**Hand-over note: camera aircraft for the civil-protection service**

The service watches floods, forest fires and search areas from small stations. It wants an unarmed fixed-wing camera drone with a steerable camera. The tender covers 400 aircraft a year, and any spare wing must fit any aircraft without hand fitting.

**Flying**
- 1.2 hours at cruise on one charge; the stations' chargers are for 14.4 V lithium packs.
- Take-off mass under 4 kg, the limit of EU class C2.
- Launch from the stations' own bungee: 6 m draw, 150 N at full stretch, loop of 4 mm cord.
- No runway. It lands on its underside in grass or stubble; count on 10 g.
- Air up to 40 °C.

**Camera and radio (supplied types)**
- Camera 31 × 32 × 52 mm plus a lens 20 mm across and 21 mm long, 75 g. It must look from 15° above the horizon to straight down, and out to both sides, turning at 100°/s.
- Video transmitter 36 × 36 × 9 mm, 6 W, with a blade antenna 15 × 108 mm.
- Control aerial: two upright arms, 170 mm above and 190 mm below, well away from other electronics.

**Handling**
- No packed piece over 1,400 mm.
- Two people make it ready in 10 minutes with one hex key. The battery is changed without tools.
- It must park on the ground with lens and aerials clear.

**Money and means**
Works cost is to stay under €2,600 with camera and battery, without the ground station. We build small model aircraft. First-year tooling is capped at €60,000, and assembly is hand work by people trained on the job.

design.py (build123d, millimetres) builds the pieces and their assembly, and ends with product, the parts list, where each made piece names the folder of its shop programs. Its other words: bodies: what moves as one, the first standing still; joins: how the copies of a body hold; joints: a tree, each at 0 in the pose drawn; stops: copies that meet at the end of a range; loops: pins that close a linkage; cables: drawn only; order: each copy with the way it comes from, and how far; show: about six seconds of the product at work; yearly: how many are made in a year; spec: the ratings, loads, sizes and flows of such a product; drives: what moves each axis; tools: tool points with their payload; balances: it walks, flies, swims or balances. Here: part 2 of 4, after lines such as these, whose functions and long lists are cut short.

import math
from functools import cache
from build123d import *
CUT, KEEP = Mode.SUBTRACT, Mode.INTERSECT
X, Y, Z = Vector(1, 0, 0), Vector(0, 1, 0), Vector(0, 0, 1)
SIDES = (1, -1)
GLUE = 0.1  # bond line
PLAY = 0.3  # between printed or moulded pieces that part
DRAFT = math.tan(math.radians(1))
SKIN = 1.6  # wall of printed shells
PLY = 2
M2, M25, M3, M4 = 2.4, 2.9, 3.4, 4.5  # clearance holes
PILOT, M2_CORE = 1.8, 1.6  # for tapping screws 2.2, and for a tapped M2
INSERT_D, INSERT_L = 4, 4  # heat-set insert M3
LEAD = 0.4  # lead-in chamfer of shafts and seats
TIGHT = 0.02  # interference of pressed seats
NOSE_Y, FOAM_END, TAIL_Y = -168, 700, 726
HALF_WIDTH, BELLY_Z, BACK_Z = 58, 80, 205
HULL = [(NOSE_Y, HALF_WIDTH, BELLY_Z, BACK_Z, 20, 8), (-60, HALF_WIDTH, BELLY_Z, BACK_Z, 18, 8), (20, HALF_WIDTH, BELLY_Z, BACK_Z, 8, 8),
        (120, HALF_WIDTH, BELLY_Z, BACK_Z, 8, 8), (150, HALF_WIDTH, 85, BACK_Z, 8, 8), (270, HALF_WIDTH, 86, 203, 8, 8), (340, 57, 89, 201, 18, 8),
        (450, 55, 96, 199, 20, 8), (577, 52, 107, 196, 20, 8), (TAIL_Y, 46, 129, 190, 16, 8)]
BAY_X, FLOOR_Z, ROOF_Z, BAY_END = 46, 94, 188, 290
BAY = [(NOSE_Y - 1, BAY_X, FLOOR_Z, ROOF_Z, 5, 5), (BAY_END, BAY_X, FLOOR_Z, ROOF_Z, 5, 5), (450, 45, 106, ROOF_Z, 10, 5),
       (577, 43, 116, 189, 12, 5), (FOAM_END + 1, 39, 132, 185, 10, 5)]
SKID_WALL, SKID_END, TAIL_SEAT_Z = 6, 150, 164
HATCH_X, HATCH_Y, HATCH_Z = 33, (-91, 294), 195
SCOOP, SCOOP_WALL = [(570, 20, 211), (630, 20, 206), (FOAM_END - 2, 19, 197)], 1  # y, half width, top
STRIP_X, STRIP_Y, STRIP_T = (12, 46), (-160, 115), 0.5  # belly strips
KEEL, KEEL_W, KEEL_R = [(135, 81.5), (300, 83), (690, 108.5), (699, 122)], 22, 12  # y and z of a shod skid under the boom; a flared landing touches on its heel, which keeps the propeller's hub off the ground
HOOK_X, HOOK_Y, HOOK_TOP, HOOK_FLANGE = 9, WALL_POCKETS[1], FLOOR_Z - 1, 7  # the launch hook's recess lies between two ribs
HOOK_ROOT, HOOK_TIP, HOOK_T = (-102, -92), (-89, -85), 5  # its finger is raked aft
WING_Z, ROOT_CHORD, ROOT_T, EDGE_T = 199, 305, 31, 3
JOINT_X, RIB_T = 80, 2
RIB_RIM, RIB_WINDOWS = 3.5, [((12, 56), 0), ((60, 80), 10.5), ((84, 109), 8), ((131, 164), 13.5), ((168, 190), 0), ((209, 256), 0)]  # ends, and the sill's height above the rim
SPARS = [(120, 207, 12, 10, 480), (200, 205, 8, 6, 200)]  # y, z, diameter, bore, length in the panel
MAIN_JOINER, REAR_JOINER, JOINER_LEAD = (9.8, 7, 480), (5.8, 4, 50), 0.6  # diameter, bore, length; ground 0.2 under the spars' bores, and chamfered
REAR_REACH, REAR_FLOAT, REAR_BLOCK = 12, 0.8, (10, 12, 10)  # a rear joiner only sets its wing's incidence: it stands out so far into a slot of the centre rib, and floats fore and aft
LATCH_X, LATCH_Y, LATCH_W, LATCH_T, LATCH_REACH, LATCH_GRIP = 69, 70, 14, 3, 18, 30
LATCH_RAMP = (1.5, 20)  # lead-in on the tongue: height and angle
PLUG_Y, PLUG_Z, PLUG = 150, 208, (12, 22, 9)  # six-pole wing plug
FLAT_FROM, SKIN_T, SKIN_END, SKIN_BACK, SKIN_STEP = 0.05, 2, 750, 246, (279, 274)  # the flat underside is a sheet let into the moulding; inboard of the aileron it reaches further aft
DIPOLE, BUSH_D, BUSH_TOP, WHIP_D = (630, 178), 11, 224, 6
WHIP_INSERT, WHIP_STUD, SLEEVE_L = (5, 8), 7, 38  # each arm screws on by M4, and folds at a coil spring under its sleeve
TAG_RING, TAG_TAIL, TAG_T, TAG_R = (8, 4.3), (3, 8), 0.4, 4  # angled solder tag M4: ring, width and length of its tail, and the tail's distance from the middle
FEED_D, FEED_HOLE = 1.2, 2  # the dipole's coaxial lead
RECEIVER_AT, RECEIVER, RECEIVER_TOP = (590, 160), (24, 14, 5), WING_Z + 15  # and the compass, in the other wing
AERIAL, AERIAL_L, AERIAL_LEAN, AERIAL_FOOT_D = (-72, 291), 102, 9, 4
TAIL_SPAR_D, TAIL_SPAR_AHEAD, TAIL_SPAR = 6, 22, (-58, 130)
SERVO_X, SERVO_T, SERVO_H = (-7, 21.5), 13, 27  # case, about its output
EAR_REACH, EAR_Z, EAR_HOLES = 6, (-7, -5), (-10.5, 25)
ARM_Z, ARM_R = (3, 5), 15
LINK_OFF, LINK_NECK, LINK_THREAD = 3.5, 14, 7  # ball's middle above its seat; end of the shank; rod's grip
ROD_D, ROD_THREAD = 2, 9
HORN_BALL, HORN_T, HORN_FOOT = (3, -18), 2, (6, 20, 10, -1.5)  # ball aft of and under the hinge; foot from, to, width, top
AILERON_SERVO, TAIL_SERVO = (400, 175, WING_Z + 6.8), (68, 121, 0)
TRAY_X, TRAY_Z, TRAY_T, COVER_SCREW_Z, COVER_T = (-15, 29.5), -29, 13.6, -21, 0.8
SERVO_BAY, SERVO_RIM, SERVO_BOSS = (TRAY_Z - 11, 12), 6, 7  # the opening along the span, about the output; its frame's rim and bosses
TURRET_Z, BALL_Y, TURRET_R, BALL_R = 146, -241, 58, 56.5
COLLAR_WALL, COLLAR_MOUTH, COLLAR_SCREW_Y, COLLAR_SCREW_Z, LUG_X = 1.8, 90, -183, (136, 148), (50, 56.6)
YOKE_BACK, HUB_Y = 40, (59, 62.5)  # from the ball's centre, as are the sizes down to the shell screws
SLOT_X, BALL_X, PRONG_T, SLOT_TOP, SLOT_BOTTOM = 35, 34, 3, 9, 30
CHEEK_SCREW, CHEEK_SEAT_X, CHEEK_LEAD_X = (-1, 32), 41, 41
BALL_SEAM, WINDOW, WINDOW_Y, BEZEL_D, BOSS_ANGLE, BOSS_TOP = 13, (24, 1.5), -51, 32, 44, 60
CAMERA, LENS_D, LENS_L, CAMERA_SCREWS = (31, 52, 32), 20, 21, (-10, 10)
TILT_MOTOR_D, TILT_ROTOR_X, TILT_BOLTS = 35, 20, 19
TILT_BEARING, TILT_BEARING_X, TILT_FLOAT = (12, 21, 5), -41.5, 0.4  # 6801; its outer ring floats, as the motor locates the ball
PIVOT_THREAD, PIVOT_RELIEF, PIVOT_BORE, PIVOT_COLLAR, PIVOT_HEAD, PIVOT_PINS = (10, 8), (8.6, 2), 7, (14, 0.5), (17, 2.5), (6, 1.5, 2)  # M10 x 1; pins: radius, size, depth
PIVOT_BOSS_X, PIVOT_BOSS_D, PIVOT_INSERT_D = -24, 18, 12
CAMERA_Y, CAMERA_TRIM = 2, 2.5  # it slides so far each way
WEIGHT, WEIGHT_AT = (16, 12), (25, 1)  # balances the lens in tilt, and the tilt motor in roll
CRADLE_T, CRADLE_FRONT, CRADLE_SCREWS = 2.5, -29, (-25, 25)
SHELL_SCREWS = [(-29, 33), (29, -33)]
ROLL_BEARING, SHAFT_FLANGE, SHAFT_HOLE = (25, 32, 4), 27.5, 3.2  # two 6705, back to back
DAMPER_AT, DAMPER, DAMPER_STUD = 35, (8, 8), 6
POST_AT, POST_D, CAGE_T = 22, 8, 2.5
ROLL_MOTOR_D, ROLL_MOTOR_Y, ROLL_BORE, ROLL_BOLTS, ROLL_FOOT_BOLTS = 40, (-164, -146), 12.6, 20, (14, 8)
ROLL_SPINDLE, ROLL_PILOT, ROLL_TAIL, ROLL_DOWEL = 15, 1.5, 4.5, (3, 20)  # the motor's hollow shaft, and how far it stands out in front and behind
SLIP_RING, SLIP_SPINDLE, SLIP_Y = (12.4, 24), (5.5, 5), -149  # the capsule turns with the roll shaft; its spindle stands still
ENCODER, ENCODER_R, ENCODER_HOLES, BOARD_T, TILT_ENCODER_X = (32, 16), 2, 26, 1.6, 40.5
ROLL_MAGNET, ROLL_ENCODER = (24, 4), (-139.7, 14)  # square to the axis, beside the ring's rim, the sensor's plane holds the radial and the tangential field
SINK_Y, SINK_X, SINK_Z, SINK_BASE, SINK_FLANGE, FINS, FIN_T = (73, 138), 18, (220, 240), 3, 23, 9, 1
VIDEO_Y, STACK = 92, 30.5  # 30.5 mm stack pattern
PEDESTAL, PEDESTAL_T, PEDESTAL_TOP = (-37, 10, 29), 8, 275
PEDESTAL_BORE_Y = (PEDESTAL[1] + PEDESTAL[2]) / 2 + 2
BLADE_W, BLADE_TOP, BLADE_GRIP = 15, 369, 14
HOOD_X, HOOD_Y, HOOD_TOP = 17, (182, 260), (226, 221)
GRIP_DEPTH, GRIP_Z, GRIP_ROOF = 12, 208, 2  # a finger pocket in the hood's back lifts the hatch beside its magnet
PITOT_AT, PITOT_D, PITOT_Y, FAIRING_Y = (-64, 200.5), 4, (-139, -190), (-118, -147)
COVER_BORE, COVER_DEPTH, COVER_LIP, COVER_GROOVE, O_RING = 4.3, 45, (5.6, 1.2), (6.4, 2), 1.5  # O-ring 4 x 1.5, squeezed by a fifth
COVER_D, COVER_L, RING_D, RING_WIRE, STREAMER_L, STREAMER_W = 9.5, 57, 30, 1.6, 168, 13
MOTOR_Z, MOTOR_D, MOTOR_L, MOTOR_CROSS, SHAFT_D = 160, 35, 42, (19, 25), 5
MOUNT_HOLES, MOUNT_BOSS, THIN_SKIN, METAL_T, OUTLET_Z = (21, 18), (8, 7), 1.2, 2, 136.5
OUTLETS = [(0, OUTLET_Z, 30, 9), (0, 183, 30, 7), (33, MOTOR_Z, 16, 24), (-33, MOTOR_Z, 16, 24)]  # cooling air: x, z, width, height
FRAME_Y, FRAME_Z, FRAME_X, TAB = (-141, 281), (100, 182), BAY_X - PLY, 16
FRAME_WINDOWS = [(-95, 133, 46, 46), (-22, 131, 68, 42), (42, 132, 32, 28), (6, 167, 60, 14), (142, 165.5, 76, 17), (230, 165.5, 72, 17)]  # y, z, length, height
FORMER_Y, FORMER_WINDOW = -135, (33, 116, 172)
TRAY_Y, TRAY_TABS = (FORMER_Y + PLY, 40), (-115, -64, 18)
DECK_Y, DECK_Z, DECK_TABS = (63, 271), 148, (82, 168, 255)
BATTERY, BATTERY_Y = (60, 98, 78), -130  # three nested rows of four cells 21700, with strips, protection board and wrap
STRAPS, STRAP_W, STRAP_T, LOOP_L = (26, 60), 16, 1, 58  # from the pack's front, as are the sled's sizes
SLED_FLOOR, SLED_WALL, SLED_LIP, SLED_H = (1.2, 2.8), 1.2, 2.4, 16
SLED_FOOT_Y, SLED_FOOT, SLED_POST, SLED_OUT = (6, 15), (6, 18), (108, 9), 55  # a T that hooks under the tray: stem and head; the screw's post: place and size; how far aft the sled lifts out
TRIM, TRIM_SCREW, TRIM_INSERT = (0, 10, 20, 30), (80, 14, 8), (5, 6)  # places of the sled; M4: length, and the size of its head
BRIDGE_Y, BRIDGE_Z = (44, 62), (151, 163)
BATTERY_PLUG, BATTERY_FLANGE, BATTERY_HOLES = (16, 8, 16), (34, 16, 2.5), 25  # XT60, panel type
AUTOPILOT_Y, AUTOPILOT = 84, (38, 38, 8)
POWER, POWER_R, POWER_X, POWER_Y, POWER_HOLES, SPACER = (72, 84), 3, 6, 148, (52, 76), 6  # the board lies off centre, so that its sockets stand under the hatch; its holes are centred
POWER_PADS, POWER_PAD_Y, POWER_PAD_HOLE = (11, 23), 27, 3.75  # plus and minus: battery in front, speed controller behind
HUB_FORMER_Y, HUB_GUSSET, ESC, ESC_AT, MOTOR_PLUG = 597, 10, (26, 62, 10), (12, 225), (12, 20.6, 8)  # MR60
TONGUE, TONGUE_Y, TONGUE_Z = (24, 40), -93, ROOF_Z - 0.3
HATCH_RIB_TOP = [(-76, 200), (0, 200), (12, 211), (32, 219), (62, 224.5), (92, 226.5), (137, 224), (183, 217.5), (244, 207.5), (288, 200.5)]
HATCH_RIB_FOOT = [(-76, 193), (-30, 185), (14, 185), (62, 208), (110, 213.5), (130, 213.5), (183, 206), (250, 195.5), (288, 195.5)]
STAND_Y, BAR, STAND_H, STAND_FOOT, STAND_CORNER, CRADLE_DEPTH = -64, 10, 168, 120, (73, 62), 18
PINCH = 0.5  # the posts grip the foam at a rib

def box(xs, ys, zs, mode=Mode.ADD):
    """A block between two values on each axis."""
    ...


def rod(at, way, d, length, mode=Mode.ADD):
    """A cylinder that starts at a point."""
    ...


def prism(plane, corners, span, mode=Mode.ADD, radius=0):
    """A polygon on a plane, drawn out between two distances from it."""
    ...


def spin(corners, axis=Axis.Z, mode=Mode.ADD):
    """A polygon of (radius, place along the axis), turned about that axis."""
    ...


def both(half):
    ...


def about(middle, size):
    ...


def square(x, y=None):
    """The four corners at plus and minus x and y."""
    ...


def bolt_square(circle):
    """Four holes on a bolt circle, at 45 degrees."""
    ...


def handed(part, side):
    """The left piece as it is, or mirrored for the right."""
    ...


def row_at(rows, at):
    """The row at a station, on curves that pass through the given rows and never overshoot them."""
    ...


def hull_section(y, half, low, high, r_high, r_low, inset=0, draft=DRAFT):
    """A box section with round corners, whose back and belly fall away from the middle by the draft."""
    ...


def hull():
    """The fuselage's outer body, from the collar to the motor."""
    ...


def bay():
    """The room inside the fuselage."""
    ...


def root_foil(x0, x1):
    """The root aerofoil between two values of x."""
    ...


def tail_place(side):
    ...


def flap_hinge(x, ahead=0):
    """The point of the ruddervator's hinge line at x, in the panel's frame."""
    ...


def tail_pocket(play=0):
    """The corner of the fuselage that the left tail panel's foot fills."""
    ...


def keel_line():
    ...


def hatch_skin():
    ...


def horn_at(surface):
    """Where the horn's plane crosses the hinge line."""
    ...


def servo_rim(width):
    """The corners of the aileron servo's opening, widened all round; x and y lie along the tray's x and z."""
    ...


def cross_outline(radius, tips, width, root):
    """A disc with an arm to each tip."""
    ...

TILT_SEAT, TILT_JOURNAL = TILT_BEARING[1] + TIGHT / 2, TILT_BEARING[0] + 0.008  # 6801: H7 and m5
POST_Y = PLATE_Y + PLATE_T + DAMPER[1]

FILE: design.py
def make_roll_cage():
    """Carries the roll motor's stator, the roll encoder and the turret controller. It hangs on dampers that take the torque, so that the motor finds the axis of the main bearing."""
    floor, edge, (board, high) = ROLL_MOTOR_Y[1], POST_AT + POST_D / 2 + 0.2, ROLL_ENCODER
    sleeve, bridge = SLIP_SPINDLE[0] + 3, floor + ROLL_TAIL + 1
    with BuildPart() as cage:
        prism(Plane.XZ, square(edge), (-floor - CAGE_T, -floor), radius=POST_D / 2)
        box(both(POST_AT), (POST_Y, floor), (-edge, 2 - edge))
        for x, z in square(POST_AT):
            rod((x, POST_Y, z), Y, POST_D, floor - POST_Y + 1)
            rod((x, POST_Y, z), Y, INSERT_D, DAMPER_STUD + 2, CUT)
        pilot = ROLL_MOTOR_D / 2 + GLUE
        spin([(pilot, floor), (pilot, floor - 2 + LEAD), (pilot + LEAD, floor - 2), (pilot + SKIN, floor - 2), (pilot + SKIN, floor)], Axis.Y)
        for s in SIDES:
            rod((s * ENCODER_HOLES / 2, board, high), -Y, 5, board - floor)
            rod((s * ENCODER_HOLES / 2, board, high), -Y, PILOT, board - floor, CUT)
        for x, z in square(*ROLL_FOOT_BOLTS):
            rod((x, floor, z), Y, M25, CAGE_T, CUT)
        rod((0, floor, 0), Y, ROLL_MAGNET[0] + 2, CAGE_T, CUT)
        rod((17, floor, 0), Y, 5, CAGE_T, CUT)  # motor leads
        rod((0, SLIP_Y + 0.5, 0), Y, sleeve, bridge + CAGE_T - SLIP_Y - 0.5)  # a finger reaches round the magnet ring, and holds the slip ring's spindle
        box(both(3), (bridge, bridge + CAGE_T), (-20, 0))
        box(both(3), (floor + 1, bridge), (-20, -15))
        rod((0, SLIP_Y, 0), Y, SLIP_SPINDLE[0] + 2 * GLUE, 15, CUT)
        box(both(sleeve), (SLIP_Y + SLIP_SPINDLE[1], bridge + CAGE_T), (-2, sleeve), CUT)  # its leads leave to both sides
    return cage.part


def capsule(inset=0):
    """The turret's outer body: a drum with a round nose."""
    r, end = TURRET_R - inset, YOKE_BACK - inset
    with BuildPart() as body:
        with BuildSketch(Plane.YZ) as outline:
            with BuildLine():
                Polyline((-r, 0), (end, 0), (end, -r), (0, -r))
                RadiusArc((0, -r), (-r, 0), r)
            make_face()
        revolve(outline.sketch, Axis.Y)
    return body.part


def make_yoke():
    cone, hub, outside = COLLAR_MOUTH / 2 - 1, 21, SLOT_X + PRONG_T
    seat, width = TILT_SEAT, TILT_BEARING[2] + TILT_FLOAT
    with BuildPart() as prongs:
        add(capsule(SKIN + PLAY))
        box(both(outside), both(70), both(70), KEEP)
        box(both(SLOT_X), both(70), both(70), CUT)
        for y, z, d in ((-28, 0, 20), (-19, -23, 14), (-19, 23, 14), (2, -30, 16), (23, 20, 14), (23, -20, 14)):
            rod((-70, y, z), X, d, 140, CUT)
    with BuildPart() as room:
        spin([(0, 0), (TURRET_R - SKIN, 0), (TURRET_R - SKIN, YOKE_BACK - SKIN), (cone, YOKE_BACK - SKIN), (hub - 0.5, HUB_Y[0]), (0, HUB_Y[0])], Axis.Y)
        box(both(SLOT_X - PRONG_T), both(70), both(70), KEEP)
    with BuildPart() as yoke:
        add(capsule())
        spin([(0, YOKE_BACK - 1), (cone + 1, YOKE_BACK - 1), (cone + 1, YOKE_BACK), (hub, HUB_Y[1] - 1.5), (hub - 2, HUB_Y[1] + 0.8),
              (SHAFT_FLANGE / 2 + 0.5, HUB_Y[1] + 0.8), (SHAFT_FLANGE / 2 + GLUE, HUB_Y[1]), (0, HUB_Y[1])], Axis.Y)
        box(both(SLOT_X), both(70), both(70), KEEP)
        box(both(70), (-70, SLOT_TOP), (0, 70), CUT)
        box(both(70), (-70, SLOT_BOTTOM), (-70, 0), CUT)
        add(room.part, mode=CUT)
        Sphere(BALL_R + 0.7, rotation=(0, 90, 0), mode=CUT)
        add(prongs.part)
        box(both(hub + 7), (HUB_Y[0] - 8, HUB_Y[1] + 2), both(2.5), CUT)  # the slip ring's leads leave to both cheeks
        spin([(0, HUB_Y[1]), (ROLL_BORE / 2 - GLUE, HUB_Y[1]), (ROLL_BORE / 2 - GLUE, HUB_Y[1] + 3 - LEAD), (ROLL_BORE / 2 - GLUE - LEAD, HUB_Y[1] + 3), (0, HUB_Y[1] + 3)], Axis.Y)  # pilot
        rod((0, HUB_Y[0] - 1, 0), Y, ROLL_BORE - 2.6, 12, CUT)
        for x, z in bolt_square(ROLL_BOLTS):
            rod((x, HUB_Y[0] - 1, z), Y, M3, 6, CUT)
        rod((0, HUB_Y[0] - 1, -ROLL_BOLTS / 2), Y, ROLL_DOWEL[0] + 2 * GLUE, 6, CUT)
        for s in SIDES:
            rod((s * outside, *CHEEK_SCREW), X * s, 7, CHEEK_SEAT_X - outside)
            rod((s * SLOT_X, *CHEEK_SCREW), X * s, PILOT, 10, CUT)
            rod((outside, 0, s * ENCODER_HOLES / 2), X, 5, TILT_ENCODER_X - outside)
            rod((SLOT_X, 0, s * ENCODER_HOLES / 2), X, PILOT, 10, CUT)
        for y, z in bolt_square(TILT_BOLTS):
            rod((SLOT_X, y, z), X, M2, PRONG_T, CUT)
        rod((SLOT_X, 0, 0), X, 8, PRONG_T, CUT)  # encoder magnet
        rod((SLOT_X, 14, 0), X, 5, PRONG_T, CUT)  # motor leads
        rod((-outside, 0, 0), -X, TILT_BEARING[1] + 5, -TILT_BEARING_X - outside)
        spin([(0, -SLOT_X), (seat / 2 - 1, -SLOT_X), (seat / 2 - 1, TILT_BEARING_X + width), (seat / 2, TILT_BEARING_X + width), (seat / 2, TILT_BEARING_X + LEAD),
              (seat / 2 + LEAD, TILT_BEARING_X), (0, TILT_BEARING_X)], Axis.X, CUT)
    return yoke.part


def cheek(side):
    with BuildPart() as cover:
        add(capsule())
        add(capsule(SKIN), mode=CUT)
        rod((CHEEK_SEAT_X, *CHEEK_SCREW), X, 8, 20)
        add(capsule(), mode=KEEP)
        box((SLOT_X, 70), both(70), both(70), KEEP)
        rod((SLOT_X, *CHEEK_SCREW), X, M2, 20, CUT)
        rod((CHEEK_SEAT_X + 1.5, *CHEEK_SCREW), X, 4.8, 20, CUT)
        box((SLOT_X, CHEEK_LEAD_X + 3), (YOKE_BACK - 3, YOKE_BACK + 1), both(3), CUT)
    return handed(cover.part, side)


def make_cheek_left():
    return cheek(1)


def make_cheek_right():
    return cheek(-1)


BOSS_WAY = Vector(0, -math.cos(math.radians(BOSS_ANGLE)), math.sin(math.radians(BOSS_ANGLE)))


def ball(inset=0):
    """The camera ball: a slice of a sphere."""
    with BuildPart() as body:
        Sphere(BALL_R - inset, rotation=(0, -90, 0))
        box(both(BALL_X - inset), both(70), both(70), KEEP)
    return body.part


def make_ball_front():
    glass, thick = WINDOW
    with BuildPart() as shell:
        add(ball())
        add(ball(SKIN), mode=CUT)
        rod((0, WINDOW_Y + thick + 1.5, 0), -Y, BEZEL_D + 3, 10)
        for z in CRADLE_SCREWS:
            rod((0, CRADLE_FRONT, z), -Y, 6, 30)
        for x, z in SHELL_SCREWS:
            rod((x, BALL_SEAM, z), -Y, 7.5, 9)
        add(ball(), mode=KEEP)
        box(both(70), (BALL_SEAM, 70), both(70), CUT)
        rod(BOSS_WAY * 50, BOSS_WAY, 9, BOSS_TOP - 50)  # meets the yoke beyond the tilt range, before the camera's lead is twisted too far
        rod(BOSS_WAY * BOSS_TOP, -BOSS_WAY, PILOT, 8, CUT)
        spin([(0, -40), (LENS_D / 2 + 0.5, -40), (LENS_D / 2 + 0.5, WINDOW_Y + thick), (glass / 2 + PLAY, WINDOW_Y + thick), (glass / 2 + PLAY, WINDOW_Y),
              (BEZEL_D / 2 + 2, WINDOW_Y - 5), (0, -60)], Axis.Y, CUT)
        for x, d in ((BALL_X - 4, TILT_MOTOR_D + 2), (-BALL_X - 1, PIVOT_BOSS_D + 1)):  # slots for the motor and the pivot
            rod((x, 0, 0), X, d, 5, CUT)
            box((x, x + 5), (0, 20), both(d / 2), CUT)
        for z in CRADLE_SCREWS:
            rod((0, CRADLE_FRONT, z), -Y, PILOT, 9, CUT)
        for x, z in SHELL_SCREWS:
            rod((x, BALL_SEAM, z), -Y, PILOT, 7.5, CUT)
    return shell.part


def make_ball_rear():
    lip = math.sqrt((BALL_R - SKIN) ** 2 - BALL_SEAM ** 2) - 0.2
    with BuildPart() as spigot:
        spin([(lip - 1.2, BALL_SEAM - 2.5), (lip - 0.4, BALL_SEAM - 2.5), (lip, BALL_SEAM - 2), (lip, BALL_SEAM), (lip + 0.6, BALL_SEAM), (lip - 1.2, BALL_SEAM + 7)], Axis.Y)
        box(both(22), both(70), both(70), KEEP)
    with BuildPart() as shell:
        add(ball())
        add(ball(SKIN), mode=CUT)
        for x, z in SHELL_SCREWS:
            rod((x, BALL_SEAM, z), Y, 7.5, 40)
        add(ball(), mode=KEEP)
        box(both(70), (-70, BALL_SEAM), both(70), CUT)
        add(spigot.part)
        rod((SKIN - BALL_X, *WEIGHT_AT), X, WEIGHT[0] + 2 * SKIN, WEIGHT[1] / 2)  # cup for the counterweight
        rod((SKIN - BALL_X, *WEIGHT_AT), X, WEIGHT[0] + 2 * GLUE, WEIGHT[1] / 2, CUT)
        rod((BALL_X - 4, 0, 0), X, TILT_MOTOR_D + 2, 5, CUT)
        for x, z in SHELL_SCREWS:
            rod((x, BALL_SEAM, z), Y, M2, 40, CUT)
            rod((x, BALL_SEAM + 1.5, z), Y, 4.8, 40, CUT)
    return shell.part


def make_counterweight():
    with BuildPart() as weight:
        rod((0, 0, 0), Z, *WEIGHT)
    return weight.part


def make_camera_cradle():
    high = CAMERA[2]
    wall, floor = (TILT_ROTOR_X - CRADLE_T, TILT_ROTOR_X), (-high / 2 - CRADLE_T, -high / 2)
    with BuildPart() as cradle:
        box((-BALL_X + 3, wall[1]), (CRADLE_FRONT, 18), floor)
        prism(Plane.YZ, [(CRADLE_FRONT, floor[0]), (18, floor[0]), (12, 12), (CRADLE_FRONT, 12)], wall)
        prism(Plane.XZ, [(wall[1], 12), (4, CRADLE_SCREWS[1] + 4), (-4, CRADLE_SCREWS[1] + 4), (-15, 12), (-15, floor[0]), (-4, CRADLE_SCREWS[0] - 4), (4, CRADLE_SCREWS[0] - 4), (wall[1], floor[0])],
              (-CRADLE_FRONT - CRADLE_T, -CRADLE_FRONT))
        box((-BALL_X + 3, PIVOT_BOSS_X), both(4), (floor[0], 0))
        rod((-BALL_X, 0, 0), X, PIVOT_BOSS_D, BALL_X + PIVOT_BOSS_X)
        rod((-BALL_X, 0, 0), X, PIVOT_INSERT_D - 2 * TIGHT, BALL_X + PIVOT_BOSS_X, CUT)  # heat-set insert M10 x 1
        rod((0, CRADLE_FRONT, 0), Y, LENS_D + 1, CRADLE_T, CUT)
        for z in CRADLE_SCREWS:
            rod((0, CRADLE_FRONT, z), Y, M2, CRADLE_T, CUT)
        for y, z in bolt_square(TILT_BOLTS):
            rod((wall[0], y, z), X, M2, CRADLE_T, CUT)
        with BuildSketch(Plane.XY.offset(floor[0])) as slots:  # the camera slides for balance
            with Locations([(0, CAMERA_Y + y) for y in CAMERA_SCREWS]):
                SlotCenterToCenter(2 * CAMERA_TRIM, M2, rotation=90)
        extrude(slots.sketch, CRADLE_T, mode=CUT)
    return cradle.part


PIVOT_SHOULDER = -BALL_X - TILT_BEARING_X
PIVOT_L, PIVOT_TOP, THREAD_LEAD = PIVOT_SHOULDER + PIVOT_THREAD[1], -PIVOT_COLLAR[1] - PIVOT_HEAD[1], 0.7


def make_tilt_pivot():
    """A hollow shoulder screw for a pin spanner: it comes out with its bearing over the camera's plug, and frees the ball."""
    bore, thread, journal, collar, head = (d / 2 for d in (PIVOT_BORE, PIVOT_THREAD[0], TILT_JOURNAL, PIVOT_COLLAR[0], PIVOT_HEAD[0]))
    at, pin, depth = PIVOT_PINS
    with BuildPart() as pivot:
        spin([(bore, PIVOT_TOP), (head, PIVOT_TOP), (head, -PIVOT_COLLAR[1]), (collar, -PIVOT_COLLAR[1]), (collar, 0), (journal, 0), (journal, PIVOT_SHOULDER - LEAD / 2),
              (journal - LEAD / 2, PIVOT_SHOULDER), (thread, PIVOT_SHOULDER), (thread, PIVOT_L - THREAD_LEAD), (thread - THREAD_LEAD, PIVOT_L), (bore, PIVOT_L)])
        spin([(r, z) for r, z in zip((PIVOT_RELIEF[0] / 2, thread + 1, thread + 1, PIVOT_RELIEF[0] / 2), (PIVOT_SHOULDER,) * 2 + (PIVOT_SHOULDER + PIVOT_RELIEF[1],) * 2)], mode=CUT)
        for x in both(at):
            rod((x, 0, PIVOT_TOP), Z, pin, depth, CUT)
    return pivot.part


def make_encoder_board():
    with BuildPart() as board:
        prism(Plane.XY, square(ENCODER[0] / 2, ENCODER[1] / 2), (0, BOARD_T), radius=ENCODER_R)
        for s in SIDES:
            rod((s * ENCODER_HOLES / 2, 0, 0), Z, 2.2, BOARD_T, CUT)
    return board.part


# ---------------------------------------------------------------- fittings on the skin


def make_pedestal():
    tip, front, rear = PEDESTAL
    def section(z, y, thick):
        with BuildSketch(Plane.XY.offset(z)) as s:
            with BuildLine():
                Polyline((-1.5, y), (1.5, y), (thick / 2, y + 0.45 * (rear - y)), (thick / 2, rear), (-thick / 2, rear), (-thick / 2, y + 0.45 * (rear - y)), close=True)
            make_face()
            fillet(s.vertices(), 1.2)
        return s.sketch
    with BuildPart() as fin:
        loft([section(BACK_Z - 2, tip - 1.5, PEDESTAL_T + 1), section(PEDESTAL_TOP - 6, front, PEDESTAL_T), section(PEDESTAL_TOP, front, PEDESTAL_T)], ruled=True)
        prism(Plane.XY, [(x, (front + rear) / 2 + y) for x, y in square(PEDESTAL_T / 2 + 1, (rear - front) / 2 + 1)], (PEDESTAL_TOP - 4, PEDESTAL_TOP), radius=2)  # lip
        prism(Plane.YZ, [(tip + 20, HATCH_Z), (PEDESTAL_BORE_Y - 6, HATCH_Z), (PEDESTAL_BORE_Y - 6, PEDESTAL_TOP - BLADE_GRIP - 6), (front + 2, PEDESTAL_TOP - BLADE_GRIP - 6), (tip + 20, BACK_Z)],
              both(PEDESTAL_T / 2 - 2), CUT)  # hollow from below
        add(hatch_skin(), mode=CUT)
        rod((0, PEDESTAL_BORE_Y, HATCH_Z + 14), Z, 7, 20)
        box(both(BOARD_T / 2 + GLUE), about((front + rear) / 2, BLADE_W + 2 * GLUE), (PEDESTAL_TOP - BLADE_GRIP, PEDESTAL_TOP + 1), CUT)
        rod((0, PEDESTAL_BORE_Y, HATCH_Z), Z, 4, PEDESTAL_TOP - BLADE_GRIP - HATCH_Z + 1, CUT)
        for zs in ((227, 233), (PEDESTAL_TOP - 18, PEDESTAL_TOP - 7)):  # windows to lay the lead
            box((-6, 0), (rear - 6, rear - 2), zs, CUT)
    return fin.part


def sink_outline():
    """The heat sink's extruded section, about the middle of its underside."""
    high, pitch = SINK_Z[1] - SINK_Z[0], (2 * SINK_X - FIN_T) / (FINS - 1)
    corners = [(SINK_FLANGE, 0), (SINK_FLANGE, 2), (SINK_X, 2)]
    for k in range(FINS):
        x = SINK_X - k * pitch
        corners += [(x, SINK_BASE)] * (k > 0) + [(x, high), (x - FIN_T, high)] + [(x - FIN_T, SINK_BASE)] * (k < FINS - 1)
    return corners + [(-SINK_X, 2), (-SINK_FLANGE, 2), (-SINK_FLANGE, 0)]


SINK_HOLES = [(x, VIDEO_Y - SINK_Y[0] + y) for x, y in square(STACK / 2)]


def make_heat_sink():
    with BuildPart() as sink:
        prism(Plane.XZ, sink_outline(), (SINK_Y[0] - SINK_Y[1], 0))
        for x, y in SINK_HOLES:
            rod((x, y, 0), Z, 2, SINK_BASE, CUT)
    return sink.part


def make_air_hood():
    """Its back is the hatch's grip: a finger hooks under the roof."""
    (front, rear), (high, low), inside = HOOD_Y, HOOD_TOP, HOOD_X - SKIN
    with BuildPart() as hood:
        prism(Plane.YZ, [(front, 200), (front, high), (rear, low), (rear, 200)], both(HOOD_X))
        prism(Plane.YZ, [(front - 1, 199), (front - 1, high - THIN_SKIN), (rear, low - THIN_SKIN), (rear, 199)], both(inside), CUT)
        add(hatch_skin(), mode=CUT)
        box(both(inside), (rear - GRIP_DEPTH - SKIN, rear), (GRIP_Z, low))
        box(both(inside), (rear - GRIP_DEPTH, rear), (GRIP_Z + THIN_SKIN, low - GRIP_ROOF), CUT)
        for s in SIDES:
            box((s * (inside - THIN_SKIN), s * inside), (rear - GRIP_DEPTH, rear), (GRIP_Z, low))
    return hood.part


def make_scoop():
    def arch(y, half, top, wall=0):
        low = 185
        return Wire([Edge.make_spline([Vector(x * (half - wall), y, low + h * (top - wall - low)) for x, h in ((1, 0), (1, 0.45), (0.72, 0.87), (0, 1), (-0.72, 0.87), (-1, 0.45), (-1, 0))], parameters=list(range(7))),
                     Edge.make_line((wall - half, y, low), (half - wall, y, low))])
    with BuildPart() as scoop:
        add(Solid.make_loft([arch(*r) for r in SCOOP]))
        add(Solid.make_loft([arch(y + dy, half, top, SCOOP_WALL) for (y, half, top), dy in zip(SCOOP, (-0.5, 0, -SCOOP_WALL))]), mode=CUT)
        add(hull(), mode=CUT)
    return scoop.part


def make_pitot_fairing():
    x, z = PITOT_AT
    rear, front = FAIRING_Y
    with BuildPart() as fairing:
        prism(Plane.XZ, [(-HALF_WIDTH - 1.6, 177), (-HALF_WIDTH - 2, 187), (x - 3, z - 2), (x + 2, z + 4), (-47, 202), (-45, 190), (-50, 177)], (-rear, -front - 3), radius=1)
        spin([(0, rear + 3), (2.5, rear + 1.5), (5, rear - 6), (5, front + 2), (4, front), (0, front)], Axis((x, 0, z), Y))
        prism(Plane.XZ, [(-HALF_WIDTH + 1, 186), (x - 2, z - 1), (x + 1, z + 2.6), (-49, 199), (-47, 190)], (-rear + 4, -PITOT_Y[0] - 0.5), CUT)  # room for the hoses
        add(hull(), mode=CUT)
        rod((x, front, z), Y, PITOT_D + 2 * GLUE, PITOT_Y[0] - front + 1, CUT)
    return fairing.part


RING_Y = FAIRING_Y[1] - COVER_L + 4


def make_pitot_cover():
    with BuildPart() as cover:
        r = COVER_D / 2
        spin([(0, 0), (r - 0.8, 0), (r, -0.8), (r, 0.8 - COVER_L), (r - 0.8, -COVER_L), (0, -COVER_L)], Axis.Y)
        (lip, land), (groove, wide), bore = (COVER_LIP[0] / 2, COVER_LIP[1]), (COVER_GROOVE[0] / 2, COVER_GROOVE[1]), COVER_BORE / 2
        spin([(0, 0), (lip + LEAD, 0), (lip, -LEAD), (lip, -land), (groove, -land), (groove, -land - wide), (bore, -land - wide), (bore, -COVER_DEPTH), (0, -COVER_DEPTH - 0.6 * bore)], Axis.Y, CUT)
        rod((-10, RING_Y - FAIRING_Y[1], 0), X, 4, 20, CUT)
    return cover.part


def make_stand():
    inner, (corner_x, corner_y) = HALF_WIDTH - PINCH, STAND_CORNER
    seat = BELLY_Z - STRIP_T + STRIP_X[0] * DRAFT
    half = BAR / 2 + 1
    def strut(a, b):
        way = Vector(b) - Vector(a)
        with Locations(Plane(a, z_dir=way, x_dir=Z.cross(way))):
            Box(BAR - 1, BAR - 1, way.length, align=(Align.CENTER, Align.CENTER, Align.MIN))
    with BuildPart() as stand:
        rim = [(corner_x, corner_y), (STAND_FOOT, half), (STAND_FOOT, -half), (corner_x, -corner_y)]
        prism(Plane.XY, [(0, corner_y), *rim, (0, -corner_y)], (0, BAR - 1))
        for s in SIDES:
            prism(Plane.XY, [(-1, s * half), (inner - 2, s * half), (inner + 2, s * (corner_y - BAR)), (-1, s * (corner_y - BAR))], (-1, BAR), CUT)
            prism(Plane.XY, [(inner + BAR - 2, s * half), (STAND_FOOT - 14, s * half), (inner + BAR + 2, s * (corner_y - BAR - 3))], (-1, BAR), CUT)
            strut((inner + 6, s * (corner_y - 6), 4), (inner + 5.5, s * 2, seat - CRADLE_DEPTH - 2))
        prism(Plane.XZ, [(0, 0), (STAND_FOOT, 0), (STAND_FOOT, BAR - 1), (HALF_WIDTH + BAR, STAND_H), (HALF_WIDTH + 0.5, STAND_H), (inner, STAND_H - 6), (inner, seat), (0, seat)], both(half))
        low, high = BAR - 1, seat - CRADLE_DEPTH
        prism(Plane.XZ, [(inner + BAR + 1, low), (STAND_FOOT - BAR - 1, low), (inner + BAR + 1, 128)], both(BAR), CUT)
        prism(Plane.XZ, [(12, low), (inner, low), (inner, high - 8), (inner - 8, high), (inner - 16, high)], both(BAR), CUT)
        prism(Plane.XZ, [(-1, low + 2), (inner - 34, high - 10), (-1, seat - 6)], both(BAR), CUT)
        box((0, 200), both(100), (0, 200), KEEP)
        mirror(about=Plane.YZ)
    return stand.part


def make_dipole_bush():
    """An insert at each end takes an arm, which clamps a solder tag. The lead is bonded in the cross hole; its core and braid are soldered to the tags on the bench, clear of the nylon, and laid in the outboard groove."""
    top, r, (insert_d, insert_l) = BUSH_TOP - WING_Z, BUSH_D / 2, WHIP_INSERT
    with BuildPart() as bush:
        spin([(0, 0), (r - LEAD, 0), (r, LEAD), (r, top - 2), (7, top - 2), (7, top - 1), (6, top), (0, top)])
        for z, way in ((0, Z), (top, -Z)):
            rod((0, 0, z), way, insert_d, insert_l + 1, CUT)
        box((TAG_R - GLUE, BUSH_D), both(TAG_TAIL[0] / 2 + PLAY), (0, top), CUT)
        box((-BUSH_D, GLUE - TAG_R), both(FEED_HOLE / 2), (0, top / 2), CUT)  # the lead lies here while the bush goes into the wing
        rod((-r, 0, top / 2), X, FEED_HOLE, BUSH_D, CUT)
    return bush.part


AERIAL_WAY = Vector(0, math.sin(math.radians(AERIAL_LEAN)), math.cos(math.radians(AERIAL_LEAN)))
AERIAL_Z = WING_Z + 8


def make_aerial_foot():
    with BuildPart() as foot:
        with Locations((*AERIAL, AERIAL_Z - 7)):
            Cone(12, 4.5, 8, align=(Align.CENTER, Align.CENTER, Align.MIN))
        box((RIB_T - JOINT_X, 0), (0, ROOT_CHORD), (0, 300), KEEP)
        add(root_foil(-JOINT_X, 0), mode=CUT)
        rod(Vector(*AERIAL, AERIAL_Z + 1.5), -AERIAL_WAY, AERIAL_FOOT_D, 10, CUT)
    return foot.part


def make_hatch_knob():
    with BuildPart() as knob:
        spin([(0, 0), (1.2, 0), (1.5, 0.3), (1.5, 6.2), (2.5, 6.2), (2.5, 7.2), (1.6, 8), (1.6, 14), (2.5, 15), (2.5, 17), (0, 17)])
    return knob.part


def make_belly_strip():
    with BuildPart() as strip:
        prism(Plane.XY, square((STRIP_X[1] - STRIP_X[0]) / 2, (STRIP_Y[1] - STRIP_Y[0]) / 2), (0, STRIP_T), radius=8)
    return strip.part


def make_keel_strip():
    """Stuck on over the fuselage's seam, and peeled off when it is worn."""
    line = keel_line()
    with BuildPart() as strip:
        with BuildSketch(Plane((0, *KEEL[0]), x_dir=X, z_dir=Vector(0, *KEEL[0]) - Vector(0, *KEEL[1]))) as section:
            Rectangle(KEEL_W, STRIP_T, align=(Align.CENTER, Align.MAX))
        sweep(section.sketch, line)
    return strip.part

def make_launch_hook():
    """For the loop of a bungee, which slips off aft as the aircraft overtakes it. It lies within the belly, and its flange rests on the inside of the wall."""
    front, rear, root = HOOK_Y[0] + GLUE, HOOK_Y[1] - GLUE, HOOK_ROOT[0]
    low, wall, roof = BELLY_Z + PLAY, BELLY_Z + SKID_WALL + PLAY, HOOK_TOP - SKIN
    with BuildPart() as hook:
        prism(Plane.YZ, [(front, low), (front, wall + THIN_SKIN), (root - 6, HOOK_TOP), (rear, HOOK_TOP), (rear, low)], both(HOOK_X))
        box(both(HOOK_X + HOOK_FLANGE), (front, rear), (wall, wall + THIN_SKIN))
        prism(Plane.YZ, [(front + SKIN, low), (root - 2, roof), (rear - 4, roof), (rear - THIN_SKIN, low)], both(HOOK_X - THIN_SKIN), CUT)  # the cord leaves by the ramp in front
        prism(Plane.YZ, [*((y, roof + 1) for y in HOOK_ROOT), *((y, low + 0.5) for y in HOOK_TIP[::-1])], both(HOOK_T / 2), radius=0.8)
        box(both(HOOK_X), (root - 2, HOOK_ROOT[1] + 6), (HOOK_TOP, HOOK_TOP + SKIN))  # doubler behind the root
    return hook.part


# ---------------------------------------------------------------- wing roots, servo mounts and linkage


@cache
def rib_windows():
    """A rib is open inside a rim, and keeps a deep chord from the latch to the main spar."""
    with BuildPart() as windows:
        for (front, rear), sill in RIB_WINDOWS:
            low = WING_Z + RIB_RIM + sill
            prism(Plane.YZ, [(front, low), (rear, low), (rear, 300), (front, 300)], (0, 100), radius=2)
        add(root_foil(0, 100).moved(Location((0, 0, -RIB_RIM))), mode=KEEP)
    return windows.part


def rib_holes(spars):
    for y, z, d, *_ in spars:
        rod((0, y, z), X, d + 2 * GLUE, 100, CUT)
    box((0, 100), about(PLUG_Y, PLUG[1] + 2 * GLUE), about(PLUG_Z, PLUG[2] + 2 * GLUE), CUT)
    add(rib_windows(), mode=CUT)


def centre_rib(side):
    seat = WING_Z + LATCH_T
    with BuildPart() as rib:
        add(root_foil(JOINT_X - RIB_T, JOINT_X))
        box((JOINT_X - LATCH_REACH, JOINT_X), about(LATCH_Y, LATCH_W), (seat, seat + 8))
        prism(Plane.XZ, [(0, WING_Z - 1), (0, seat + PLAY), (JOINT_X - 3, seat + PLAY), (JOINT_X, seat + PLAY + 1), (JOINT_X, WING_Z - 1)], about(-LATCH_Y, LATCH_W + 2 * PLAY), CUT)  # flared mouth
        with Locations((LATCH_X, LATCH_Y, seat)):  # the tongue touches only under its screw
            Cone(3, 5, 2 * PLAY, align=(Align.CENTER, Align.CENTER, Align.MIN))
        rod((LATCH_X, LATCH_Y, WING_Z), Z, INSERT_D, 20, CUT)
        (y, z, *_), (long, wide, high) = SPARS[1], REAR_BLOCK
        box((JOINT_X - long, JOINT_X), about(y, wide), (WING_Z, z + high / 2))
        with BuildSketch(Plane.YZ.offset(JOINT_X)) as slot:
            with Locations((y, z)):
                SlotCenterToCenter(2 * REAR_FLOAT, REAR_JOINER[0] + PLAY)
        extrude(slot.sketch, -long, mode=CUT)
        rib_holes(SPARS[:1])
    return handed(rib.part, side)


def root_rib(side):
    with BuildPart() as rib:
        add(root_foil(JOINT_X, JOINT_X + RIB_T))
        tip, (a, b) = JOINT_X - LATCH_REACH, about(LATCH_Y, LATCH_W)
        prism(Plane.XY, [(tip, a + 2), (tip + 2, a), (JOINT_X + LATCH_GRIP, a), (JOINT_X + LATCH_GRIP, b), (tip + 2, b), (tip, b - 2)], (WING_Z, WING_Z + LATCH_T))
        top, (drop, angle) = WING_Z + LATCH_T, LATCH_RAMP
        prism(Plane.XZ, [(tip, top), (tip, top - drop), (tip + drop / math.tan(math.radians(angle)), top)], (-b, -a), CUT)
        rod((LATCH_X, LATCH_Y, WING_Z), Z, M3, LATCH_T, CUT)
        rib_holes(SPARS)
    return handed(rib.part, side)


def make_centre_rib_left():
    return centre_rib(1)


def make_centre_rib_right():
    return centre_rib(-1)


def make_root_rib_left():
    return root_rib(1)


def make_root_rib_right():
    return root_rib(-1)


def make_servo_tray():
    """In the servo's frame: z is its output, x its length."""
    with BuildPart() as tray:
        box(TRAY_X, both(TRAY_T / 2), (TRAY_Z, EAR_Z[0]))
        box((SERVO_X[0] - PLAY, SERVO_X[1] + PLAY), both(TRAY_T), (-SERVO_H - PLAY, 0), CUT)
        box((9, 19), both(4), (TRAY_Z, -SERVO_H), CUT)  # lead
        for xs in ((TRAY_X[0], SERVO_X[0] - PLAY - SKIN), (SERVO_X[1] + PLAY + SKIN, TRAY_X[1])):
            box(xs, both(TRAY_T), (TRAY_Z, COVER_SCREW_Z - 3.5), CUT)
        for x in EAR_HOLES:
            rod((x, 0, EAR_Z[0]), -Z, PILOT, 8, CUT)
            rod((x, -TRAY_T / 2, COVER_SCREW_Z), Y, PILOT, TRAY_T, CUT)
    return tray.part


def make_servo_cover():
    """Flat; its x and y lie along the tray's x and z. It carries tray and servo, and comes off with them."""
    with BuildPart() as cover:
        prism(Plane.XY, servo_rim(SERVO_RIM), (0, COVER_T), radius=3)
        prism(Plane.XY, [(x, y + sum(ARM_Z) / 2) for x, y in square(11, 3.5)], (0, COVER_T), CUT, 2)
        for x, y in [*((x, COVER_SCREW_Z) for x in EAR_HOLES), *servo_rim(SERVO_RIM / 2)]:
            rod((x, y, 0), Z, M2, COVER_T, CUT)
    return cover.part


def make_servo_frame():
    """Let into the wing's underside round the servo's opening; its x and y lie as the left cover's."""
    with BuildPart() as rim:
        prism(Plane.XY, servo_rim(SERVO_RIM), (0, SKIN_T), radius=3)
        prism(Plane.XY, servo_rim(0), (0, SKIN_T), CUT)
        for x, y in servo_rim(SERVO_RIM / 2):
            rod((x, y, 0), Z, SERVO_RIM - 0.4, SERVO_BOSS)
            rod((x, y, 0), Z, PILOT, SERVO_BOSS, CUT)
    return rim.part


def make_receiver_cover():
    with BuildPart() as cover:
        prism(Plane.XY, square(RECEIVER[0] / 2 + 12, RECEIVER[1] / 2 + 9), (0, COVER_T), radius=3)
    return cover.part


def make_control_horn():
    """About the hinge line: x points aft, z up."""
    (start, end, width, top), (x, z) = HORN_FOOT, HORN_BALL
    with BuildPart() as horn:
        box((start, end), both(width / 2), (top - 2.5, top))
        prism(Plane.XZ, [(start, top - 1), (end - 1, top - 1), (end - 1, top - 4), (x + 2.6, z - 1.5), (x - 2.6, z + 1.5), (start, top - 6)], both(HORN_T / 2))
        rod((x, -HORN_T / 2, z), Y, 6.4, HORN_T)
        rod((x, -HORN_T / 2, z), Y, 2.2, HORN_T, CUT)
    return horn.part


def link_balls(surface):
    """The middles of the balls on the servo's arm and on the horn, in the left panel's frame."""
    servo = Vector(AILERON_SERVO if surface == "aileron" else TAIL_SERVO)
    return servo + (ARM_Z[1] + LINK_OFF, 0, -ARM_R), horn_at(surface) + (HORN_T / 2 + LINK_OFF, *HORN_BALL)


def pushrod_length(surface):
    a, b = link_balls(surface)
    return round((b - a).length - 2 * (LINK_NECK - LINK_THREAD))


def pushrod(surface):
    with BuildPart() as wire:
        rod((0, 0, 0), Z, ROD_D, pushrod_length(surface))
    return wire.part


def make_aileron_pushrod():
    return pushrod("aileron")


def make_tail_pushrod():
    return pushrod("ruddervator")


# ---------------------------------------------------------------- frame and tail end


def make_frame_side():
    """Flat; its x and y lie along the aircraft's y and z."""
    (front, rear), (low, high), rail = FRAME_Y, FRAME_Z, DECK_Z - 9
    with BuildPart() as side:
        with BuildSketch() as outline:
            with BuildLine():
                Polyline((front, low), (TRAY_Y[1], low), (TRAY_Y[1] + 50, rail), (rear, rail), (rear, high - 8), (rear - 8, high), (front, high), close=True)
            make_face()
            with Locations([(y, low + PLY / 2) for y in TRAY_TABS]):
                Rectangle(TAB + 2 * GLUE, PLY, mode=CUT)
            with Locations([*((y, DECK_Z + PLY / 2) for y in DECK_TABS), (sum(BRIDGE_Y) / 2, BRIDGE_Z[1] - PLY / 2)]):
                Rectangle(TAB + 2 * GLUE, PLY + 2 * GLUE, mode=CUT)
            with Locations((FORMER_Y + PLY / 2, (low + high) / 2)):
                Rectangle(PLY + 2 * GLUE, TAB + 2 * GLUE, mode=CUT)
            for y, z, wide, tall in FRAME_WINDOWS:
                with Locations((y, z)):
                    RectangleRounded(wide, tall, min(8, tall / 2 - 1), mode=CUT)
        extrude(outline.sketch, PLY)
    return side.part


def shelf(ys, tabs):
    """A floor between the frame's sides, with its tabs."""
    with BuildSketch() as outline:
        with Locations((0, sum(ys) / 2)):
            Rectangle(2 * FRAME_X, ys[1] - ys[0])
        with Locations([(0, y) for y in tabs]):
            Rectangle(2 * BAY_X - 2 * GLUE, TAB)
    return outline.sketch


TRIM_YS = [BATTERY_Y + SLED_POST[0] + step for step in TRIM]
SLED_POST_H = TRIM_SCREW[0] - PLY - TRIM_INSERT[1] + 0.5


def make_battery_tray():
    """The sled's foot drops through the keyhole, and slides forward in the slot."""
    start, stem, head = BATTERY_Y + SLED_FOOT_Y[0] - 1, SLED_FOOT[0] / 2 + PLAY, SLED_FOOT[1] / 2 + 2
    keyhole = start + SLED_OUT - 1
    half = [(stem, start), (stem, keyhole - 6), (head, keyhole), (head, keyhole + 18)]
    with BuildPart() as tray:
        with BuildSketch() as outline:
            add(shelf(TRAY_Y, TRAY_TABS))
            Polygon(*half, *((-x, y) for x, y in half[::-1]), align=None, mode=CUT)
            with Locations([(0, y) for y in TRIM_YS]):
                Circle(M4 / 2, mode=CUT)
            for x, y, wide, long in ((21, -100, 14, 44), (18, -8, 20, 76)):
                with Locations([(s * x, y) for s in SIDES]):
                    RectangleRounded(wide, long, 6, mode=CUT)
        extrude(outline.sketch, PLY)
    return tray.part


def make_trim_rail():
    """Under the tray: a thread for each place of the sled."""
    d, high = TRIM_INSERT
    with BuildPart() as rail:
        with BuildSketch() as outline:
            with Locations((0, (TRIM_YS[0] + TRIM_YS[-1]) / 2)):
                SlotCenterToCenter(TRIM_YS[-1] - TRIM_YS[0], 2 * d, rotation=90)
            with Locations([(0, y) for y in TRIM_YS]):
                Circle(d / 2, mode=CUT)
        extrude(outline.sketch, -high)
    return rail.part


def make_battery_sled():
    """The pack is strapped into it on the bench, between its end walls; y = 0 is the pack's front, z = 0 the tray's top."""
    (wide, long, _), (post, post_d), (stem, head) = BATTERY, SLED_POST, SLED_FOOT
    inside = wide / 2 + STRAP_T + 0.2
    half, front, rear = inside + SLED_WALL, -PLAY - SLED_LIP, long + PLAY + SKIN
    under = -PLY - PLAY
    with BuildPart() as sled:
        prism(Plane.XY, [(-half, front), (half, front), (half, rear), (-half, rear)], (0, SLED_H), radius=2)
        box(both(inside), (-PLAY, long + PLAY), (SLED_FLOOR[1], SLED_H), CUT)
        box(both(inside), (SLED_FOOT_Y[1] + 1, long + PLAY), (0, SLED_FLOOR[0]), CUT)  # the straps pass between its skids
        for s in SIDES:
            for y in STRAPS:
                box((s * (wide / 2 - 0.2), s * inside), about(y, STRAP_W + 2), (0, SLED_FLOOR[1]), CUT)
            for y, window in ((sum(STRAPS) / 2, 14), (STRAPS[1] + 21, 22)):
                prism(Plane.XY, [(s * 15 + u, y + v) for u, v in square(10, window / 2)], (0, SLED_FLOOR[1]), CUT, 4)
            prism(Plane.YZ, [(14, SLED_H), (22, SLED_H - 8), (long - 22, SLED_H - 8), (long - 14, SLED_H)], sorted((s * inside, s * half)), CUT)
        prism(Plane.XY, [(-16, rear - 1), (16, rear - 1), (3, post + 2), (-3, post + 2)], (0, SLED_FLOOR[1]))
        box(both(SKIN), (rear - 1, post), (0, SLED_H))
        rod((0, post, 0), Z, post_d, SLED_POST_H)
        rod((0, post, 0), Z, M4, SLED_POST_H, CUT)
        box(both(stem / 2), SLED_FOOT_Y, (under - PLY, 0))
        prism(Plane.YZ, [(SLED_FOOT_Y[0], under - PLY), (SLED_FOOT_Y[0], under - 1), (SLED_FOOT_Y[0] + 3, under), (SLED_FOOT_Y[1], under), (SLED_FOOT_Y[1], under - PLY)], both(head / 2))
    return sled.part


def make_socket_bridge():
    """A channel from side to side of the frame, which holds the battery's socket facing up under the hatch."""
    (front, rear), (low, high), y = BRIDGE_Y, BRIDGE_Z, sum(BRIDGE_Y) / 2
    with BuildPart() as bridge:
        box(both(FRAME_X), BRIDGE_Y, BRIDGE_Z)
        box(both(FRAME_X - THIN_SKIN), (front + SKIN, rear - SKIN), (low, high - PLY), CUT)
        box(both(BAY_X - GLUE), about(y, TAB), (high - PLY, high))
        for s in SIDES:
            rod((s * BATTERY_HOLES / 2, y, high), -Z, 2 * INSERT_D, INSERT_L + 2)
            rod((s * BATTERY_HOLES / 2, y, high), -Z, INSERT_D, INSERT_L + 2, CUT)
            prism(Plane.XY, [(s * 30 + u, y + v) for u, v in square(9, 4.5)], (low, high), CUT, 4)
        box(both(BATTERY_PLUG[0] / 2 + PLAY), about(y, BATTERY_PLUG[1] + 2 * PLAY), BRIDGE_Z, CUT)
    return bridge.part


POWER_SCREWS = [(x, POWER_Y + y) for x, y in square(POWER_HOLES[0] / 2, POWER_HOLES[1] / 2)]
AUTOPILOT_SCREWS = [(x, AUTOPILOT_Y + y) for x, y in square(STACK / 2)]


def make_avionics_deck():
    with BuildPart() as deck:
        with BuildSketch() as outline:
            add(shelf(DECK_Y, DECK_TABS))
            with Locations((0, POWER_Y)):
                RectangleRounded(72, 64, 6, mode=CUT)
            with Locations((-20, ESC_AT[1] + 4)):
                RectangleRounded(32, 68, 6, mode=CUT)
            with Locations([(s * 31, AUTOPILOT_Y) for s in SIDES] + [(0, AUTOPILOT_Y)]):
                RectangleRounded(14, 30, 6, mode=CUT)
            with Locations(ESC_AT):
                RectangleRounded(14, 40, 6, mode=CUT)
            with Locations(POWER_SCREWS + AUTOPILOT_SCREWS):
                Circle(M3 / 2, mode=CUT)
        extrude(outline.sketch, PLY)
    return deck.part


def make_former():
    """Flat; its y lies along the aircraft's z."""
    (low, high), (half, sill, lintel) = FRAME_Z, FORMER_WINDOW
    with BuildPart() as former:
        with BuildSketch() as outline:
            with Locations((0, (low + high) / 2)):
                Rectangle(2 * FRAME_X, high - low)
                Rectangle(2 * BAY_X - 2 * GLUE, TAB)
            with Locations((0, (sill + lintel) / 2)):
                RectangleRounded(2 * half, lintel - sill, 4, mode=CUT)
            with Locations([(s * FRAME_X, high) for s in SIDES]):  # leads pass the upper corners
                RectangleRounded(28, 12, 3, mode=CUT)
        extrude(outline.sketch, PLY)
    return former.part


def make_hatch_tongue():
    with BuildPart() as tongue:
        prism(Plane.XY, square(TONGUE[0] / 2, TONGUE[1] / 2), (0, PLY), radius=6)
    return tongue.part


def make_hatch_rib():
    """Flat; its x and y lie along the aircraft's y and z, and the face grain along x."""
    with BuildPart() as rib:
        prism(Plane.XY, [*HATCH_RIB_FOOT, *HATCH_RIB_TOP[::-1]], (0, PLY))
    return rib.part


def make_power_board():
    with BuildPart() as board:
        prism(Plane.XY, square(POWER[0] / 2, POWER[1] / 2), (0, BOARD_T), radius=POWER_R)
        for x, y in POWER_SCREWS:
            rod((x - POWER_X, y - POWER_Y, 0), Z, 3.2, BOARD_T, CUT)
        for x in POWER_PADS:
            for y in both(POWER_PAD_Y):
                rod((x, y, 0), Z, POWER_PAD_HOLE, BOARD_T, CUT)
    return board.part


def tail_point(side, point):
    """A point of the left panel's frame, on either side of the aircraft."""
    x, y, z = point
    return (tail_place(side) * Location((side * x, y, z))).position


def make_tail_hub():
    """A former with the sockets of both tail spars; a solid V joins them to it and to each other."""
    sockets = [(tail_point(s, flap_hinge(TAIL_SPAR[0], TAIL_SPAR_AHEAD)), (tail_point(s, flap_hinge(1)) - tail_point(s, flap_hinge(0))).normalized()) for s in SIDES]
    root, way = sockets[0]
    top, across = root + way * 23, Vector(way.Z, 0, -way.X).normalized() * 4
    half = [(root.X, root.Z - 6), *((p.X, p.Z) for p in (top + across, top - across)), (0, root.Z + 8)]
    with BuildPart() as hub:
        add(bay())
        box(both(60), (HUB_FORMER_Y, HUB_FORMER_Y + 2), (0, 300), KEEP)
        prism(Plane.XZ, [(x, z + 132) for x, z in square(37, 9)], (-HUB_FORMER_Y - 5, -HUB_FORMER_Y + 5), CUT, 4)  # motor leads and cooling air
        for s in SIDES:
            rod((s * 31, HUB_FORMER_Y - 1, 153), Y, 14, 5, CUT)
        rod((0, HUB_FORMER_Y - 1, 176), Y, 14, 5, CUT)
        prism(Plane.XZ, [*half, *((-x, z) for x, z in half[-2::-1])], (-HUB_FORMER_Y - HUB_GUSSET, -HUB_FORMER_Y))
        for at, way in sockets:
            rod(at - way * 2, way, 10, 26)
        for s, (at, way) in zip(SIDES, sockets):
            rod(at, way, TAIL_SPAR_D + 2 * GLUE, 40, CUT)
            add(handed(tail_pocket(PLAY), s), mode=CUT)
    return hub.part


def make_motor_mount():
    """Two webs from floor to roof carry the bosses, and keep the motor's nodding and wagging far above its top speed."""
    with BuildPart() as webs:
        for x in both(MOUNT_HOLES[0]):
            box(about(x, SKIN), (FOAM_END + 1, TAIL_Y - 1), (0, 300))
        add(Solid.make_loft([hull_section(*row_at(HULL, y), inset=THIN_SKIN / 2) for y in (FOAM_END, TAIL_Y)]), mode=KEEP)
    with BuildPart() as mount:
        add(hull())
        box(both(100), (FOAM_END, TAIL_Y + 1), (0, 300), KEEP)
        mouth = (FOAM_END - 8, *BAY[-1][1:])
        extrude(Face(hull_section(*mouth, inset=0.5)), 9, dir=Y)
        add(Solid.make_loft([hull_section(*row_at(HULL, y), inset=THIN_SKIN) for y in (FOAM_END + SKIN, TAIL_Y - SKIN)]), mode=CUT)
        extrude(Face(hull_section(*mouth, inset=0.5 + THIN_SKIN)), 12, dir=Y, mode=CUT)
        add(webs.part)
        for x, z in square(*MOUNT_HOLES):
            rod((x, TAIL_Y, MOTOR_Z + z), -Y, *MOUNT_BOSS)
            rod((x, TAIL_Y, MOTOR_Z + z), -Y, INSERT_D, INSERT_L + 1.5, CUT)
        rod((0, TAIL_Y, MOTOR_Z), -Y, MOTOR_D - 2, 4, CUT)
        for at_x, at_z, wide, high in OUTLETS:  # the motor's leads and their plug pass the lowest
            prism(Plane.XZ, [(at_x + x, at_z + z) for x, z in square(wide / 2, high / 2)], (-TAIL_Y, SKIN + 0.5 - TAIL_Y), CUT, 3)
    return mount.part


MOTOR_BOLTS = [(MOTOR_CROSS[1] / 2, 0), (-MOTOR_CROSS[1] / 2, 0), (0, MOTOR_CROSS[0] / 2), (0, -MOTOR_CROSS[0] / 2)]


def make_motor_plate():
    with BuildPart() as plate:
        with BuildSketch() as outline:
            add(cross_outline(MOTOR_D / 2, square(*MOUNT_HOLES), 9, METAL_T))
            Circle(4.5, mode=CUT)
            with Locations(MOTOR_BOLTS + square(*MOUNT_HOLES)):
                Circle(M3 / 2, mode=CUT)
        extrude(outline.sketch, METAL_T)
    return plate.part


# ---------------------------------------------------------------- bought parts


def make_screw(d, length, head_d, head_h, dome=False):
    """Its head bears on z = 0; the shank points down."""
    with BuildPart() as screw:
        crown = [(head_d / 2, 0.25 * head_h), (0.42 * head_d, 0.65 * head_h), (0.26 * head_d, head_h)] if dome else [(head_d / 2, head_h - 0.2), (head_d / 2 - 0.2, head_h)]
        spin([(0, -length), (0.38 * d, -length), (d / 2, 0.12 * d - length), (d / 2, 0), (head_d / 2, 0), *crown, (0, head_h)])
        with BuildSketch(Plane.XY.offset(head_h)) as socket:
            RegularPolygon(0.36 * d, 6, major_radius=False)
        extrude(socket.sketch, -0.55 * head_h, mode=CUT)
    return screw.part


def make_tapping_screw(d, length, head_d, head_h):
    with BuildPart() as screw:
        spin([(0, -length), (0.1 * d, -length), (d / 2, 0.8 * d - length), (d / 2, 0), (head_d / 2, 0), (head_d / 2, 0.55 * head_h), (head_d / 3, head_h), (0, head_h)])
        for xs, ys in ((both(d / 2), both(0.25)), (both(0.25), both(d / 2))):
            box(xs, ys, (0.4 * head_h, head_h), CUT)
    return screw.part


def make_nut(d, flats, high):
    with BuildPart() as nut:
        with BuildSketch() as hexagon:
            RegularPolygon(flats / 2, 6, major_radius=False)
            Circle(d / 2, mode=CUT)
        extrude(hexagon.sketch, high)
    return nut.part


def make_tube(outside, bore, length, start=0):
    with BuildPart() as tube:
        rod((0, 0, start), Z, outside, length)
        if bore:
            rod((0, 0, start), Z, bore, length, CUT)
    return tube.part


def make_joiner(outside, bore, length):
    with BuildPart() as joiner:
        add(make_tube(outside, bore, length))
        chamfer(joiner.edges().filter_by(GeomType.CIRCLE).group_by(SortBy.RADIUS)[-1], 3 * JOINER_LEAD, JOINER_LEAD, reference=joiner.faces().sort_by(SortBy.AREA)[-1])
    return joiner.part


def make_module(size, holes=(), hole=M3):
    """A cased or sleeved electronic unit, standing on z = 0."""
    with BuildPart() as unit:
        prism(Plane.XY, square(size[0] / 2, size[1] / 2), (0, size[2]), radius=min(2, min(size) / 3))
        for x, y in holes:
            rod((x, y, 0), Z, hole, size[2], CUT)
    return unit.part


def make_stator(d, base, core, bore, holes):
    """An outrunner's fixed part: its mounting face is z = 0."""
    with BuildPart() as stator:
        rod((0, 0, 0), Z, d, base)
        rod((0, 0, 0), Z, d - 7, core)
        rod((0, 0, 0), Z, bore + GLUE, core, CUT)
        for x, y, size, depth in holes:
            rod((x, y, 0), Z, size, depth, CUT)
    return stator.part


def make_rotor(d, base, core, length, shaft, bore, holes, reach=0, tail=0):
    """The bell and shaft that turn on make_stator's part; the shaft stands out by reach in front and by tail behind."""
    with BuildPart() as rotor:
        rod((0, 0, base + 0.5), Z, d, length - base - 0.5)
        rod((0, 0, base), Z, d - 6, core - base + 0.5, CUT)
        rod((0, 0, -tail), Z, shaft, tail + length + reach)
        if bore:
            rod((0, 0, -tail), Z, bore, tail + length + reach, CUT)
        for x, y, size, depth in holes:
            rod((x, y, length), -Z, size, depth, CUT)
    return rotor.part


def make_slip_ring():
    """The capsule, below z = 0."""
    with BuildPart() as ring:
        rod((0, 0, 0), -Z, *SLIP_RING)
        rod((0, 0, 0), -Z, SLIP_SPINDLE[0] + GLUE, 18, CUT)
    return ring.part


def make_dowel(d, length):
    with BuildPart() as dowel:
        rod((0, 0, 0), Z, d, length)
        chamfer(dowel.edges().filter_by(GeomType.CIRCLE), d / 10)
    return dowel.part


def make_slip_rotor():
    with BuildPart() as rotor:
        rod((0, 0, -17.5), Z, SLIP_SPINDLE[0], 17.5 + SLIP_SPINDLE[1])
    return rotor.part


def make_damper():
    """A silicone bobbin: stud below z = 0, tapped hole on top."""
    d, high = DAMPER
    with BuildPart() as damper:
        spin([(0, -DAMPER_STUD), (1.5, -DAMPER_STUD), (1.5, 0), (d / 2, 0), (d / 2, 1.5), (d / 2 - 0.6, high / 2), (d / 2, high - 1.5), (d / 2, high), (1.5, high), (1.5, high - 5), (0, high - 5)])
    return damper.part


def make_standoff():
    """Stud below z = 0, tapped hole on top."""
    with BuildPart() as standoff:
        with BuildSketch() as hexagon:
            RegularPolygon(2.75, 6, major_radius=False)
        extrude(hexagon.sketch, SPACER)
        rod((0, 0, 0), -Z, 3, DAMPER_STUD)
        rod((0, 0, SPACER), -Z, 3, 5, CUT)
    return standoff.part


def make_camera():
    wide, long, high = CAMERA
    with BuildPart() as camera:
        prism(Plane.XZ, square(wide / 2, high / 2), both(long / 2), radius=3)
        rod((0, -long / 2, 0), -Y, LENS_D, LENS_L)
        for y in CAMERA_SCREWS:
            rod((0, y, -high / 2), Z, 2, 5, CUT)
    return camera.part
